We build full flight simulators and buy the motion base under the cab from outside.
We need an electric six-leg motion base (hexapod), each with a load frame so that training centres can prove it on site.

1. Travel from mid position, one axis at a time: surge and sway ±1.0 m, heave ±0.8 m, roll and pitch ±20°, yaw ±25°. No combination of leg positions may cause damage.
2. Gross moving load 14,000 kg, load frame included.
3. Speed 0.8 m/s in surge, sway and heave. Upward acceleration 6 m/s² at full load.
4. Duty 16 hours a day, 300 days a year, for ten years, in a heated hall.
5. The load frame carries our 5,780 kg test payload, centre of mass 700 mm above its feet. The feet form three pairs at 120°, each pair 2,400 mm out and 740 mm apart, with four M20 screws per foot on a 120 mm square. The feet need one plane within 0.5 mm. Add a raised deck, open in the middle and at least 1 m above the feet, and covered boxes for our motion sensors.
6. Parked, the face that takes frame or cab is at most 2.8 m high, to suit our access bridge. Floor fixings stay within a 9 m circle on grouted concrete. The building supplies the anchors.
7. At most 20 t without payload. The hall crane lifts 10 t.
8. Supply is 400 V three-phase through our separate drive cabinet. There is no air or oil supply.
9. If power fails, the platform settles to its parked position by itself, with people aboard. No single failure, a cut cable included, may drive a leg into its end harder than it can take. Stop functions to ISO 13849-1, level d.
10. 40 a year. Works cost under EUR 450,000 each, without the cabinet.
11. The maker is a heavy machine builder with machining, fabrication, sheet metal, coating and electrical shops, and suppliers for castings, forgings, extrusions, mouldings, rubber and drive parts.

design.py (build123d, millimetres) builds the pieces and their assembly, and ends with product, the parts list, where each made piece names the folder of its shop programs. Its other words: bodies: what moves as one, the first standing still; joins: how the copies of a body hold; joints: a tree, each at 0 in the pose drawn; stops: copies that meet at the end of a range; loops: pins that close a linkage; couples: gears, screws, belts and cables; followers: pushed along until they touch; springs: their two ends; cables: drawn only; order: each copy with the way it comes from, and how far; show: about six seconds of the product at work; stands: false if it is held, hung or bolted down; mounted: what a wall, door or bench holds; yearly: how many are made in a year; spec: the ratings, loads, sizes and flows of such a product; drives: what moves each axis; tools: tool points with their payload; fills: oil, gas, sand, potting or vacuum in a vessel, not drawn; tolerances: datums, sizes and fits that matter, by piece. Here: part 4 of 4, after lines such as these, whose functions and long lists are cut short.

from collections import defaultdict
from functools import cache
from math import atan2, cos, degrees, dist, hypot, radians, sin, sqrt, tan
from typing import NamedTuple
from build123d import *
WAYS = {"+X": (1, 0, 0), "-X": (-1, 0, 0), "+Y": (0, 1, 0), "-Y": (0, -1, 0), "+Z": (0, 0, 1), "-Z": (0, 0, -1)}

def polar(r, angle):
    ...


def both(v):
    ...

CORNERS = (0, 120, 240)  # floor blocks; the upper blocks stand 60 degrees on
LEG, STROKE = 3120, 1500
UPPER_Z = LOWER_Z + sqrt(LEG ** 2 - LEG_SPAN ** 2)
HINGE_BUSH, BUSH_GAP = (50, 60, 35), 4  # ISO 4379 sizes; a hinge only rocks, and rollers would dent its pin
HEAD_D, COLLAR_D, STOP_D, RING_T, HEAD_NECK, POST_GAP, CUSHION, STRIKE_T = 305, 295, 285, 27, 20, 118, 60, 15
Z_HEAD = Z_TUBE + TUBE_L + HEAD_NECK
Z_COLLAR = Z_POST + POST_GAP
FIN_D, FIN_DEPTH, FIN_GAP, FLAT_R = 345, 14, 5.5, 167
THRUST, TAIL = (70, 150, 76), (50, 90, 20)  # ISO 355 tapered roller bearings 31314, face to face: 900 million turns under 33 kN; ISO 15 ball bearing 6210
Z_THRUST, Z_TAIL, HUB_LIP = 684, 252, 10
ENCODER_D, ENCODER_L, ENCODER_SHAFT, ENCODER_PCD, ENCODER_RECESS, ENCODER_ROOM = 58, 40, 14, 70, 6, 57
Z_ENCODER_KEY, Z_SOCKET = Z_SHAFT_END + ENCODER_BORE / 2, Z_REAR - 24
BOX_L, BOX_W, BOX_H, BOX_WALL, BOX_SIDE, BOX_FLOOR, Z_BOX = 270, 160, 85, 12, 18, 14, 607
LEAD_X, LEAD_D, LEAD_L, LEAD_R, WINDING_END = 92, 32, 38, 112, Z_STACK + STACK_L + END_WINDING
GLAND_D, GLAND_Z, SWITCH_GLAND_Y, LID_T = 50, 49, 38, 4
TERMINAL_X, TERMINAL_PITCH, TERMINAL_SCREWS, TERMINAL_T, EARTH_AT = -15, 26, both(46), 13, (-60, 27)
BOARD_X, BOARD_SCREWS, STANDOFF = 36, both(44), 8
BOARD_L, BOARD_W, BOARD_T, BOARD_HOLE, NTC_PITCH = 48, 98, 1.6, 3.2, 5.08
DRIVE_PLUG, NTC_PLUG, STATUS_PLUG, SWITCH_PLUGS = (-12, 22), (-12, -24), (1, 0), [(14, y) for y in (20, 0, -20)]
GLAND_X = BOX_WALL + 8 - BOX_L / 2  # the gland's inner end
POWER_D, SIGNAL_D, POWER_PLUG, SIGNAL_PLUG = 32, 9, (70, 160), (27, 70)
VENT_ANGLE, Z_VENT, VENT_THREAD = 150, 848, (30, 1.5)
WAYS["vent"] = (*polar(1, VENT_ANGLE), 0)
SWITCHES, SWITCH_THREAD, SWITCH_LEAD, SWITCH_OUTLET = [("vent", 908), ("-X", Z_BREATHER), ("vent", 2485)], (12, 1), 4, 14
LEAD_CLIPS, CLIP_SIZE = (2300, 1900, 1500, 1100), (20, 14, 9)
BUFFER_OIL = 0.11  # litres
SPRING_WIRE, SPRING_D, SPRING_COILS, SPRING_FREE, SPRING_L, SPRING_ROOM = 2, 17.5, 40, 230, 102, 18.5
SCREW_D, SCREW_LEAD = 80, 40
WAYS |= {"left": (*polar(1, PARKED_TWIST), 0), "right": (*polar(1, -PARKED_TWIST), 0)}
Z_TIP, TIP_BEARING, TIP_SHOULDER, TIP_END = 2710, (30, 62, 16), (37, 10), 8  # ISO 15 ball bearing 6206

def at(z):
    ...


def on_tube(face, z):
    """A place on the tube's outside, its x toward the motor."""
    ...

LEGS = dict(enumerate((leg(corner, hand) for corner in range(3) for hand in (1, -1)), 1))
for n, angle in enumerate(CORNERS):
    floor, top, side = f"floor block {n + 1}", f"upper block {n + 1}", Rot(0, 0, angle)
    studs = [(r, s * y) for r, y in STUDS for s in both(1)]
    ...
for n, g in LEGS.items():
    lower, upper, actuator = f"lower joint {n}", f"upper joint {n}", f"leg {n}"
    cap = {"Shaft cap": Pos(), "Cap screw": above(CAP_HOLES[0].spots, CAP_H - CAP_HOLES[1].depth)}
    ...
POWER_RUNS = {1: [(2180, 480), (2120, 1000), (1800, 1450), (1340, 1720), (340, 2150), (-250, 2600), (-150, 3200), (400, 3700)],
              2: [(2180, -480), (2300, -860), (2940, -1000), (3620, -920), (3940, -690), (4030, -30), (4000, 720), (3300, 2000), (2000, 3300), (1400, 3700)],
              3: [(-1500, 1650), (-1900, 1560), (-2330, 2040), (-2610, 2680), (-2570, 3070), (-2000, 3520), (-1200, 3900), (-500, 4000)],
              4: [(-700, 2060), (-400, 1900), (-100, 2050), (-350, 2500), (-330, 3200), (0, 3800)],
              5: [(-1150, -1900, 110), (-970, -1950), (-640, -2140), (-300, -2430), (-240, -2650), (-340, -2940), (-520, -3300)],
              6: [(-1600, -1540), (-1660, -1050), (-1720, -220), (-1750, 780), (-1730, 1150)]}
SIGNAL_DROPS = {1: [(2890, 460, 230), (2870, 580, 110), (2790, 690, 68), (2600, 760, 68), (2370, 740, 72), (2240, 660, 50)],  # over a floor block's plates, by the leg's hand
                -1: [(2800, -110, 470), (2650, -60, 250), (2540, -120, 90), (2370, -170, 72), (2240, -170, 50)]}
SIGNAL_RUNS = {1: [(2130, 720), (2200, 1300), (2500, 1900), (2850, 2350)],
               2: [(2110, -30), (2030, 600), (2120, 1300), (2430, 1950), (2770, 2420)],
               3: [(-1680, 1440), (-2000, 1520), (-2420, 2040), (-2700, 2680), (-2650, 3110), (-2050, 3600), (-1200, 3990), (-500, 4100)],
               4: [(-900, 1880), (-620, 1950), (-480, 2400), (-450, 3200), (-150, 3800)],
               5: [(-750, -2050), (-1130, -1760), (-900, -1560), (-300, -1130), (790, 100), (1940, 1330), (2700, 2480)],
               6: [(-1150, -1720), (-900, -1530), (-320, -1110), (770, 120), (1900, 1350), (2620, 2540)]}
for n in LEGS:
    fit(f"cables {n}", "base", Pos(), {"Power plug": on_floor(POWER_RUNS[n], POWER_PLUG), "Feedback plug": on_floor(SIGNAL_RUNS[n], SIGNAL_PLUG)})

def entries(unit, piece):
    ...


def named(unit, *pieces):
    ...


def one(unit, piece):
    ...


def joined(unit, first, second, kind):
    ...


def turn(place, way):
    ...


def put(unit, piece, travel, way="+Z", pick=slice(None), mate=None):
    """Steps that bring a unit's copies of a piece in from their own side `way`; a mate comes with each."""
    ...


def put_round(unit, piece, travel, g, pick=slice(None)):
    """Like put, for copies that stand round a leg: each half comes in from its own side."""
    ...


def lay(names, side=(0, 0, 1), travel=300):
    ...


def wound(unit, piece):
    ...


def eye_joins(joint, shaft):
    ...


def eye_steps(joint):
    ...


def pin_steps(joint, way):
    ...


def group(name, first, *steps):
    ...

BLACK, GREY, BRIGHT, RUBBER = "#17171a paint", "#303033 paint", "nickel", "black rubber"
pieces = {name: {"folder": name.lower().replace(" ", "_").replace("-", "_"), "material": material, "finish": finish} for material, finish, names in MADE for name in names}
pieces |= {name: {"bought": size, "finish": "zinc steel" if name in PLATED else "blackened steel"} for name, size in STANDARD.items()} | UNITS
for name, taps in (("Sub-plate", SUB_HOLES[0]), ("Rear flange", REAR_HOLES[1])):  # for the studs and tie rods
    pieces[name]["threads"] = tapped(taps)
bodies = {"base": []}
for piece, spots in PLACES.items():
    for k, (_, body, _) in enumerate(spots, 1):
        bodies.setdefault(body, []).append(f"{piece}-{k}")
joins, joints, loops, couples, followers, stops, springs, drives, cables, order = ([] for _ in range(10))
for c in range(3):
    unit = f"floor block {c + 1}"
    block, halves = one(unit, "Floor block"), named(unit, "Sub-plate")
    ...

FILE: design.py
# ---- Legs, each built aside. The beads that fill the girth welds' bevels, ground flush, aren't drawn
for n, g in LEGS.items():
    unit = f"leg {n}"
    joins += [join for a, b, kind in [
        ("Tube foot", "Outer tube", "weld"), ("Head ring", "Outer tube", "weld"), ("Piston", "Rod", "weld"), ("Rod plug", "Rod", "weld"),
        ("Stator", "Motor housing", "press"), ("Stator", "Rear housing", "press"), ("Rotor", "Rotor hub", "press"),  # shrunk together warm
        ("Thrust inner ring", "Ball screw", "press"), ("Thrust outer ring", "Front flange", "press"), ("Tail inner ring", "Ball screw", "press"),
        ("Screw seal", "Bearing cover", "press"), ("Thrust seal", "Front flange", "press"), ("Seal runner", "Ball screw", "press"),
        ("Tip inner ring", "Ball screw", "press"), ("Tip outer ring", "Tip support", "press"), ("Shaft circlip", "Ball screw", "snap"), ("Bore circlip", "Tip support", "snap"),
        ("Rod bush", "Guide sleeve", "press"), ("Wiper", "Guide sleeve", "press"), ("Collar bush", "Collar ring", "press"), ("Post bush", "Collar ring", "press"),
        ("Stator pin", "Motor housing", "press"), ("Housing dowel", "Rear housing", "press"), ("Lead sleeve", "Terminal box", "press"),
        ("Lead plug", "Encoder", "press"), ("Lead clip", "Outer tube", "glue")] for join in joined(unit, a, b, kind)]
    # The foam is stuck on with nitrile contact cement, its slit over orifices and port
    joins += [[a, b, kind] for first, second, kind in (("Buffer seal", "Buffer cup", "press"), ("Buffer circlip", "Buffer cup", "snap"), ("Buffer foam", "Park buffer", "glue"))
              for a, b in zip(named(unit, first), named(unit, second))]
    # Each buffer is filled under vacuum with hydraulic oil ISO VG 15, its plunger right out; the plug is set with thread sealant
    buffers = [f"buffer {n}.{k}" for k, _ in enumerate(named(unit, "Park buffer"), 1)]
    for k, buffer in enumerate(buffers):
        its = slice(k, k + 1)
        order += [group(f"{buffer} cup", named(unit, "Buffer cup")[its], put(unit, "Buffer seal", 100, pick=its)),
                  group(buffer, named(unit, "Park buffer")[its], put(unit, "Buffer O-ring", 40, pick=its), put(unit, "Buffer foam", 80, "-Z", its), put(unit, "Buffer spring", 110, "-Z", its),
                        put(unit, "Buffer plunger", 90, "-Z", its), lay([f"@{buffer} cup"], -g.way, 120), put(unit, "Buffer circlip", 40, pick=its), put(unit, "Buffer plug", 20, pick=its))]
    order += [
        group(f"tube {n}", named(unit, "Outer tube"), put(unit, "Head ring", 30), put(unit, "Tube foot", 20, "-Z")),
        group(f"rod {n}", named(unit, "Rod"), put(unit, "Piston", 30, "-Z"), put(unit, "Rod plug", 45), put(unit, "Nut nipple", 15), wound(unit, "Guide band")),
        group(f"tip support {n}", named(unit, "Tip support"), put(unit, "Tip inner ring", 30, mate="Tip outer ring"), put(unit, "Bore circlip", 15), wound(unit, "Tip band")),
        group(f"bearing cover {n}", named(unit, "Bearing cover"), put(unit, "Screw seal", 35, "-Z"), put(unit, "Cover O-ring", 20)),
        group(f"front flange {n}", named(unit, "Front flange"), put(unit, "Thrust seal", 130), put(unit, "Flange nipple", 15), put(unit, "Grease plug", 15), put(unit, "Feed plug", 10)),
        group(f"guide sleeve {n}", named(unit, "Guide sleeve"), put(unit, "Rod bush", 120), put(unit, "Wiper", 20)),
        group(f"collar {n}", named(unit, "Collar ring"), put(unit, "Collar bush", 70, "-Z"), put(unit, "Post bush", 30, "-Z"), lay([f"@{buffer}" for buffer in buffers], -g.way, 35)),
        group(f"rotor {n}", named(unit, "Rotor hub"), put(unit, "Rotor", 250)),
        group(f"stator {n}", named(unit, "Rear housing"), put(unit, "Housing dowel", 20), put(unit, "Motor housing", 20), put(unit, "Stator pin", 40), put(unit, "Stator", 470)),
        group(f"lower fork {n}", named(unit, "Lower fork"), put(unit, "Encoder socket", 10), put(unit, "Socket screw", 15)),
        group(f"terminal box {n}", named(unit, "Terminal box"), put(unit, "Base gasket", 10, "-Z")),
        group(unit, named(unit, "Ball screw", "Ball nut"), lay([f"@tip support {n}"], g.way, 40), put(unit, "Shaft circlip", 15), lay([f"@rod {n}"], g.way, 1850), put(unit, "Nut screw", 40),
              lay([f"@tube {n}"], -g.way, 2500), lay([f"@bearing cover {n}"], -g.way, 620), put(unit, "Thrust shim", 600, "-Z"),
              put(unit, "Thrust inner ring", 600, "-Z", mate="Thrust outer ring"), put(unit, "Seal runner", 520, "-Z"), lay([f"@front flange {n}"], -g.way, 620),
              put(unit, "Thrust locknut", 530), put_round(unit, "Tube screw", 60, g), lay([f"@guide sleeve {n}"], g.way, 310),
              put(unit, "Collar post", 220), put_round(unit, "Post screw", 60, g, slice(6)), lay([f"@collar {n}"], g.way, 200), put(unit, "Stop plate", 30),
              put(unit, "Post screw", 60, pick=slice(6, None)), put(unit, "Strike ring", 30), put(unit, "Upper fork", 30, "-Z"), put(unit, "Rod screw", 340),
              put(unit, "Key", 20, "+X"), lay([f"@rotor {n}"], -g.way, 460), put(unit, "Hub locknut", 210), lay([f"@stator {n}"], -g.way, 570),
              put(unit, "Encoder key", 10, "+X"), put(unit, "Tail inner ring", 100, "-Z", mate="Tail outer ring"), put(unit, "Rear flange", 100, "-Z"), put_round(unit, "Tie rod", 580, g), put_round(unit, "Tie nut", 20, g),
              put(unit, "Encoder", 45, "-Z", mate="Encoder hub"), put(unit, "Centre screw", 35), put(unit, "Encoder screw", 20), put(unit, "Lead plug", 10),
              lay([f"@lower fork {n}"], -g.way, 50), put(unit, "Fork screw", 80), put(unit, "Encoder plug", 20), put(unit, "Breather", 15), put(unit, "Port plug", 15),
              put(unit, "Vent filter", 20), put(unit, "Limit switch", 15), put(unit, "Lead clip", 10),
              lay([f"@terminal box {n}"], turn(entries(unit, "Terminal box")[0][1], WAYS["+Z"]), 20), put(unit, "Box screw", 100), put(unit, "Earth stud", 100), put(unit, "Lead sleeve", 115),
              put(unit, "Terminal block", 80), put(unit, "Terminal screw", 85), put(unit, "Standoff", 80),
              put(unit, "Thermistor board", 70), put(unit, "Board screw", 70), put(unit, "Cable gland", 30), put(unit, "Gland nut", 12), put(unit, "Switch gland", 15),
              put(unit, "Lid gasket", 10), put(unit, "Box lid", 10), put(unit, "Lid screw", 25))]

# ---- Upper blocks, each built on the bench: a shaft slides in through the inner lug, and gets its seals and bearings from both ends
for c in range(3):
    top, swivels = f"upper block {c + 1}", []
    joins += joined(top, "Lug dowel", "Upper block", "press") + joined(top, "Pad dowel", "Upper pad", "press")
    for n in (n for n, g in LEGS.items() if g.top == c):
        joint = f"upper joint {n}"
        joins += [[name, one(top, "Upper block"), "press"] for name in named(joint, "Swivel cup", "Lug seal", "Cap seal")]
        joins += joined(joint, "Swivel cone", "Upper shaft", "press") + eye_joins(joint, "Upper shaft")
        order.append(group(f"upper shaft {n}", named(joint, "Upper shaft"), eye_steps(joint)))
        swivels += [*lay([f"@upper shaft {n}"], -LEGS[n].upper_swivel, 450), *put(joint, "Lug seal", 85), *put(joint, "Swivel cup", 60), *put(joint, "Swivel cone", 60),
                    *put(joint, "Shaft plate", 20), *put(joint, "Plate screw", 40), *put(joint, "Cap seal", 20), *put(joint, "Cap shim", 20), *put(joint, "Shaft cap", 20), *put(joint, "Cap screw", 60)]
    order.append(group(top, named(top, "Upper block"), swivels, put(top, "Lug dowel", 30), put(top, "Yoke plate", 40), put(top, "Lug screw", 100), put(top, "Lug cover", 20),
                       put(top, "Cover screw", 40), put(top, "Upper pad", 20), put(top, "Pad dowel", 90), put(top, "Yoke screw", 100), put(top, "Grease nipple", 12)))

# ---- Test frame: fillet welds all round, butt welds between plates; the beads aren't drawn
lower_chords, upper_chords, ring_beams, deck = (named(None, piece) for piece in ("Lower chord", "Upper chord", "Ring beam", "Deck plate"))
bottom, webs, roof, ends, tower, fitted = [], [], [], [], [], []
for c in range(3):
    truss, corner, top, sensor = f"truss {c + 1}", f"corner {c + 1}", f"upper block {c + 1}", f"sensor box {c + 1}"
    gussets, beams, legs, sides = named(corner, "Gusset"), named(corner, "Cross beam"), named(corner, "Tower leg"), (c, (c + 1) % 3)
    welds = [(name, chords[c]) for name in named(truss, "Slim post", "Main post", "Brace") for chords in (lower_chords, upper_chords)]
    for chords, beam, (left, right) in ((lower_chords, beams[0], gussets[:2]), (upper_chords, beams[1], gussets[2:])):
        welds += [(left, right), (right, chords[sides[0]]), (left, chords[sides[1]]), (one(corner, "Slim post"), beam)]
        welds += [(name, chords[k]) for k in sides for name in (beam, one(corner, "End plate"))]
    welds += [(one(top, "Seat plate"), name) for name in gussets[:2]] + [(one(truss, "Lifting eye"), named(f"corner {(c - 1) % 3 + 1}", "Gusset")[2])]
    welds += [(legs[0], gussets[3]), (legs[1], gussets[2]), (legs[0], ring_beams[2 * c]), (legs[1], ring_beams[(2 * c + 2) % 6])]
    welds += zip(named(corner, "Load pad"), (gussets[3], gussets[2]))
    welds += [(one(truss, "Tower strut"), name) for name in (upper_chords[c], ring_beams[2 * c])]
    joins += [[a, b, "weld"] for a, b in welds]
    bottom += lay(beams[:1]) + lay(gussets[:2] + named(top, "Seat plate"), (0, 0, -1), 100)
    webs += lay(named(truss, "Main post", "Slim post", "Brace") + named(corner, "Slim post"), travel=20)
    roof += lay(beams[1:]) + lay(gussets[2:])
    ends += put(corner, "End plate", 50) + lay(named(truss, "Lifting eye") + named(corner, "Load pad"))
    tower += lay(legs + named(truss, "Tower strut"), travel=20)
    fitted += [*lay([f"@{top}"], (0, 0, -1), 50), *put(top, "Pad screw", 100), *put(sensor, "Sensor hood", 30, "+X"), *put(sensor, "Hood screw", 120),
               *put(sensor, "Sensor box", 50, "-Z"), *put(sensor, "Sheet screw", 20), *put(corner, "Load chock", 20), *put(corner, "Chock screw", 50)]
joins += [[a, b, "weld"] for k in range(6) for a, b in ((ring_beams[k], ring_beams[k - 1]), (deck[k], ring_beams[k]), (deck[k], deck[k - 1]))]
joins += [["Trim plate-1", ring_beams[4], "weld"], ["Conduit-1", "Seat plate-1", "weld"]]
order += [group("frame", lower_chords[:1], lay(lower_chords[1:]), bottom, webs, lay(upper_chords), roof, ends, tower, lay(ring_beams + deck),
                put("tower", "Trim plate", 20), lay(["Conduit-1"], (0, 0, -1), 100), fitted), *lay(["@frame"], travel=400)]

# ---- On site only the hinge pins are fitted. With the frame on trestles, each leg is hung on its upper eye; then each floor block slides inward into its two forks
for n, g in LEGS.items():
    order += [{"put": [f"@leg {n}"], "path": [list(g.way * -120), list(g.upper_swivel.rotate(Axis.Z, -90 * g.hand) * 2500)]}, *pin_steps(f"upper joint {n}", "+Z")]
for c, angle in enumerate(CORNERS):
    unit = f"floor block {c + 1}"
    order += lay([f"@{unit}"], (*polar(1, angle), 0), 400)
    for n in (n for n, g in LEGS.items() if g.corner == c):
        order += pin_steps(f"lower joint {n}", "-Z") + lay(named(f"cables {n}", "Power plug", "Feedback plug"), travel=100)
    order += put(unit, "Floor stud", 100)
    for piece in ("Floor washer", "Floor nut"):  # the first two come in under the legs
        order += [{"put": [name], "path": [[0, 0, 80], [*polar(900, angle + side), 0]]} for name, side in zip(named(unit, piece), both(90))] + put(unit, piece, 80, pick=slice(2, None))

# ---- Axes. The passive joints' ranges are a little more than the 64 combinations of stroke ends ask of them.
# All six legs are alike: the first carries the platform in the tree, and each other upper hinge closes a loop at its two bushes
# The rated torque is held at stall, or as the mean of a flight, with about 1 kW of loss; full speed lasts two seconds at most
MOTOR_RATED, MOTOR_PEAK, MOTOR_RPM, EFFICIENCY = 450, 850, 1200, 0.9  # N m
THRUST_PER_TORQUE = 2000 * 3.1416 * EFFICIENCY / SCREW_LEAD
for n, g in LEGS.items():
    unit, stroke, park, end = f"leg {n}", f"leg {n}.slide", f"park cushion {n}", f"end cushion {n}"
    joints += [
        {"name": f"lower swivel {n}", "type": "hinge", "on": "base", "moves": f"lower shaft {n}", "at": g.lower, "axis": g.lower_swivel * g.hand, "range": [-23, 47]},
        {"name": f"lower hinge {n}", "type": "hinge", "on": f"lower shaft {n}", "moves": f"cylinder {n}", "at": g.lower, "axis": g.lower_pin, "range": [-21, 35]},
        {"name": unit, "type": "turn-slide", "on": f"cylinder {n}", "moves": f"rod {n}", "at": g.lower + g.way * Z_COLLAR, "axis": g.way, "range": {"slide": [0, STROKE + CUSHION], "turn": [-36, 36]}},
        {"name": f"screw {n}", "type": "hinge", "on": f"cylinder {n}", "moves": f"screw {n}", "at": g.lower + g.way * (Z_THRUST + THRUST[2] / 2), "axis": g.way},
        {"name": f"tip bearing {n}", "type": "hinge", "on": f"screw {n}", "moves": f"tip support {n}", "at": g.lower + g.way * (Z_TIP + TIP_BEARING[2] / 2), "axis": g.way},
        {"name": park, "type": "slide", "on": f"cylinder {n}", "moves": f"collar {n}", "at": g.lower + g.way * Z_COLLAR, "axis": g.way, "range": [0, CUSHION]},
        {"name": end, "type": "slide", "on": f"cylinder {n}", "moves": f"sleeve {n}", "at": g.lower + g.way * Z_HEAD, "axis": g.way, "range": [0, CUSHION]}]
    swivel = {"name": f"upper swivel {n}", "type": "hinge", "at": g.upper, "range": [-58, 34]}
    if n == 1:
        joints += [{"name": "upper hinge 1", "type": "hinge", "on": "rod 1", "moves": "upper shaft 1", "at": g.upper, "axis": g.upper_pin, "range": [-32, 41]},
                   swivel | {"on": "upper shaft 1", "moves": "platform", "axis": g.upper_swivel}]
    else:
        joints.append(swivel | {"on": "platform", "moves": f"upper shaft {n}", "axis": g.upper_swivel * -g.hand})
        loops += [{"between": [f"rod {n}", f"upper shaft {n}"], "at": g.upper + g.upper_pin * y, "axis": g.upper_pin} for y in both((BUSH_GAP + HINGE_BUSH[2]) / 2)]
    # The rod's twist turns the nut too, which adds up to 4 mm of stroke that the controller allows for
    couples.append({"follows": f"screw {n}", "drive": stroke, "ratio": -360 / SCREW_LEAD, "between": named(unit, "Ball screw", "Ball nut"), "unit": True})
    # In service the drive keeps the leg between the two cushions. The buffers return by their own springs; all six go home together, of which one is named
    followers += [{"joint": park, "between": named(unit, "Collar ring", "Strike ring"), "toward": 1}, {"joint": end, "between": named(unit, "Guide sleeve", "Piston"), "toward": -1}]
    stops += [{"joint": stroke, "at": 0, "between": named(unit, "Strike ring", "Collar ring")}, {"joint": stroke, "at": STROKE + CUSHION, "between": named(unit, "Piston", "Guide sleeve")},
              {"joint": park, "at": 0, "between": [one(unit, "Park buffer"), one(unit, "Buffer plunger")]}, {"joint": park, "at": CUSHION, "between": named(unit, "Collar ring", "Stop plate")},
              {"joint": end, "at": 0, "between": named(unit, "Guide sleeve", "Head ring")}]
    springs += [{"copy": name, "from": [f"sleeve {n}", list(place.position)], "to": [f"collar {n}", list((place * at(SPRING_L)).position)]} for name, place in entries(unit, "Buffer spring")]
    drives.append({"joint": stroke, "by": named(unit, "Stator", "Rotor"), "rated": round(MOTOR_RATED * THRUST_PER_TORQUE, -3), "peak": round(MOTOR_PEAK * THRUST_PER_TORQUE, -3),
                   "speed": MOTOR_RPM * SCREW_LEAD / 60, "brake": False})


def strokes(surge=0, sway=0, heave=0, roll=0, pitch=0, yaw=0):
    """The six strokes that put the platform so far from its parked pose."""
    move = Pos(surge, sway, UPPER_Z + heave) * Rot(roll, pitch, yaw) * Pos(0, 0, -UPPER_Z)
    return {f"leg {n}.slide": round(((move * Pos(g.upper)).position - g.lower).length - LEG) for n, g in LEGS.items()}


MID = 1030
show = [{"move": strokes(heave=MID), "seconds": 1.2}, {"move": strokes(heave=MID, pitch=-18, surge=300), "seconds": 1}, {"move": strokes(heave=MID, roll=16, sway=-300), "seconds": 1},
        {"move": strokes(heave=MID, yaw=24), "seconds": 1}, {"move": strokes(heave=MID + 820), "seconds": 1}, {"move": strokes(), "seconds": 1.6}]


# Supply and wiring. Drives, energy store and the two-channel stop chain stand in a cabinet of their own, which is left out.
#   400 V three-phase, one fused servo drive a leg, 95 A rated and 180 A peak: power plug, shielded cable 4 x 35 mm2 + 5 pairs, gland, terminal board, stator.
#   The cable's earth core ends on a stud of its own in the motor's housing, its shield in the gland.
#   24 V 35 mA from that drive, on two of the pairs: thermistor board, which feeds the winding's NTC and returns its filtered voltage; the drive trips at 155 C.
#   The board also feeds the park switch and the two limit switches; their NO and NC outputs go to the stop chain on the other three pairs.
#   5 V 250 mA from that drive: feedback plug, cable, encoder plug and socket, lead plug, encoder.
#   Stop buttons and the fence's gate make the drives lower the platform, on stored energy if the mains fail, and then take their torque off.
#   If a leg passes a limit switch toward its end at over 500 mm/s, or its switches and the encoder's two channels disagree, the stop chain takes the torque off within 20 ms, or 16 mm.
#   Then, and if a drive fails, resistors across the phases let the legs sink onto the buffers. There is no brake and no fan.
#   Cables and screw-locked plugs lie inside the fence, whose gate stays shut until all six park switches are on.
def wire(d, finish, *points):
    return {"d": d, "finish": finish, "through": [[body, list((frame * Pos(spot)).position), turn(frame, way)] for body, frame, spot, way in points]}


def over_floor(run, d, plug):
    points = [Vector(*(*spot, d / 2)[:3]) for spot in run[:-1]] + [Vector(*run[-1], plug[0] / 2)]
    ways = [points[min(k + 1, len(points) - 1)] - points[max(k - 1, 0)] for k in range(len(points))]
    return [("base", Pos(), tuple(point), tuple(Vector(way.X, way.Y, way.Z * (point.Z > 100)).normalized())) for point, way in zip(points, ways)]


def from_winding(body, box, x, y, start):
    """A lead's way from the winding's end face, round a bend and out through the sleeve."""
    return [(body, box, (WINDING_END - Z_BOX, start, LEAD_R - FLAT_R), (1, 0, 0)), *[(body, box, (LEAD_X + x, y, z), (0, 0, 1)) for z in (BOX_FLOOR - LEAD_L, BOX_FLOOR + 6)]]

for n, g in LEGS.items():
    body, box = f"cylinder {n}", entries(f"leg {n}", "Terminal box")[0][1]
    plug, socket = (entries(f"leg {n}", piece)[0][1] for piece in ("Encoder plug", "Encoder socket"))
    cables.append(wire(POWER_D, RUBBER, (body, box, (GLAND_X, 0, GLAND_Z), (-1, 0, 0)), (body, box, (-BOX_L / 2 - 60, 0, GLAND_Z), (-1, 0, 0)), *over_floor(POWER_RUNS[n], POWER_D, POWER_PLUG)))
    drop = [tuple(Vector(spot).rotate(Axis.Z, CORNERS[g.corner])) for spot in SIGNAL_DROPS[g.hand]]
    cables.append(wire(SIGNAL_D, RUBBER, (body, plug, (0, 0, 70), (0, 0, 1)), *over_floor(drop + SIGNAL_RUNS[n], SIGNAL_D, SIGNAL_PLUG)))
    cables.append(wire(6, RUBBER, (body, g.cylinder, (ENCODER_D / 2 + 8, 0, Z_SOCKET), (1, 0, 0)), (body, socket, (0, 0, 23), (0, 0, 1))))
    studs = [(TERMINAL_X - 4, y, BOX_FLOOR + 34) for y in (TERMINAL_PITCH, 0, -TERMINAL_PITCH)] + [(EARTH_AT[0] - 4, EARTH_AT[1], BOX_FLOOR + 15)]
    for k, (colour, stud) in enumerate(zip(("brown", "black", "grey", "green"), studs)):  # the power cable's cores
        y, z = polar(7, 45 + 90 * k)
        cables.append(wire(9, f"{colour} rubber", (body, box, (GLAND_X, y, GLAND_Z + z), (1, 0, 0)), (body, box, stud, (1, 0, 0))))
    for k, colour in enumerate(("brown", "black", "grey")):  # the winding's leads
        x, y = polar(8, 120 * k + 60)
        cables.append(wire(9, f"{colour} rubber", *from_winding(body, box, x, y, 1.5 * y), (body, box, (TERMINAL_X + 4, (1 - k) * TERMINAL_PITCH, BOX_FLOOR + 38), (-1, 0, 0))))
    board = BOX_FLOOR + STANDOFF + BOARD_T
    for k in both(NTC_PITCH / 2):  # the thermistor's two leads
        cables.append(wire(2, "white rubber", *from_winding(body, box, 12, k, 8 * k), (body, box, (LEAD_X - 12, k - 32, 42), (-1, 0, 0)),
                           (body, box, (BOARD_X + NTC_PLUG[0] + k, NTC_PLUG[1], board), (0, 0, -1))))
    for (x, y), side in ((DRIVE_PLUG, 3), (STATUS_PLUG, -3)):  # the power cable's pairs
        cables.append(wire(5, "grey rubber", (body, box, (GLAND_X, side, GLAND_Z + 13), (1, 0, 0)), (body, box, (TERMINAL_X, 4.4 * side, 72), (1, 0, 0)), (body, box, (BOARD_X + x, y, board), (0, 0, -1))))
    for k, (spot, (x, y)) in enumerate(zip(SWITCHES, SWITCH_PLUGS)):  # the switches' leads
        u, v = polar(2.6, 120 * k)
        clips = [(body, g.cylinder * on_tube("vent", z), (0, 0, CLIP_SIZE[2] / 2), (1, 0, 0)) for z in LEAD_CLIPS if z < spot[1]]
        past_vent = [(body, g.cylinder * on_tube("vent", Z_VENT), (0, 34 + 4 * k, 32), (4, 0, 1))] * (spot[0] == "vent")
        cables.append(wire(SWITCH_LEAD, RUBBER, (body, g.cylinder * on_tube(*spot), (SWITCH_THREAD[0] / 2, 0, SWITCH_OUTLET), (1, 0, 0)), *clips, *past_vent,
                           *[(body, box, (BOX_L / 2 + out, SWITCH_GLAND_Y + u, GLAND_Z + v), (-1, 0, 0)) for out in (40, -BOX_WALL - 4)], (body, box, (BOARD_X + x, y, board), (0, 0, -1))))

GROSS_LOAD, FRAME_KG = 14000, 8220  # kg: the rated moving load includes the customer's frame, here the test frame without its chocks
GROSS_CG, FRAME_CG = 1650, 1110  # above the upper joints
LOAD_AT = [0, 0, round(UPPER_Z + (GROSS_LOAD * GROSS_CG - FRAME_KG * FRAME_CG) / (GROSS_LOAD - FRAME_KG))]
# The joint blocks' dowels carry shear and have no play. Before coating, each stack is screwed together, drilled and reamed through, and marked as a set
REAMED_TOGETHER = [["Foot plate", "Floor block"], ["Yoke plate", "Upper block"], ["Yoke plate", "Upper pad"], ["Upper pad", "Seat plate"]]
product = {
    "name": "Electric six-leg motion base for flight simulators",
    "yearly": 40,
    "pieces": pieces, "bodies": bodies, "joins": joins, "joints": joints, "loops": loops, "couples": couples, "followers": followers, "stops": stops, "springs": springs, "drives": drives,
    "tools": [{"on": "Load pad-1", "at": LOAD_AT, "payload_kg": GROSS_LOAD - FRAME_KG}],  # the load is bolted to all six pads, of which one is named
    "fills": [{"in": name, "of": "mineral oil", "litres": BUFFER_OIL} for name in named(None, "Buffer cup")],
    "cables": cables, "order": order, "show": show, "tolerances": {"together": REAMED_TOGETHER},
    "stands": False, "mounted": named(None, "Sub-plate"),  # the anchors and the grout belong to the building
    "spec": {"grams": 17e6, "volts": 400},
}
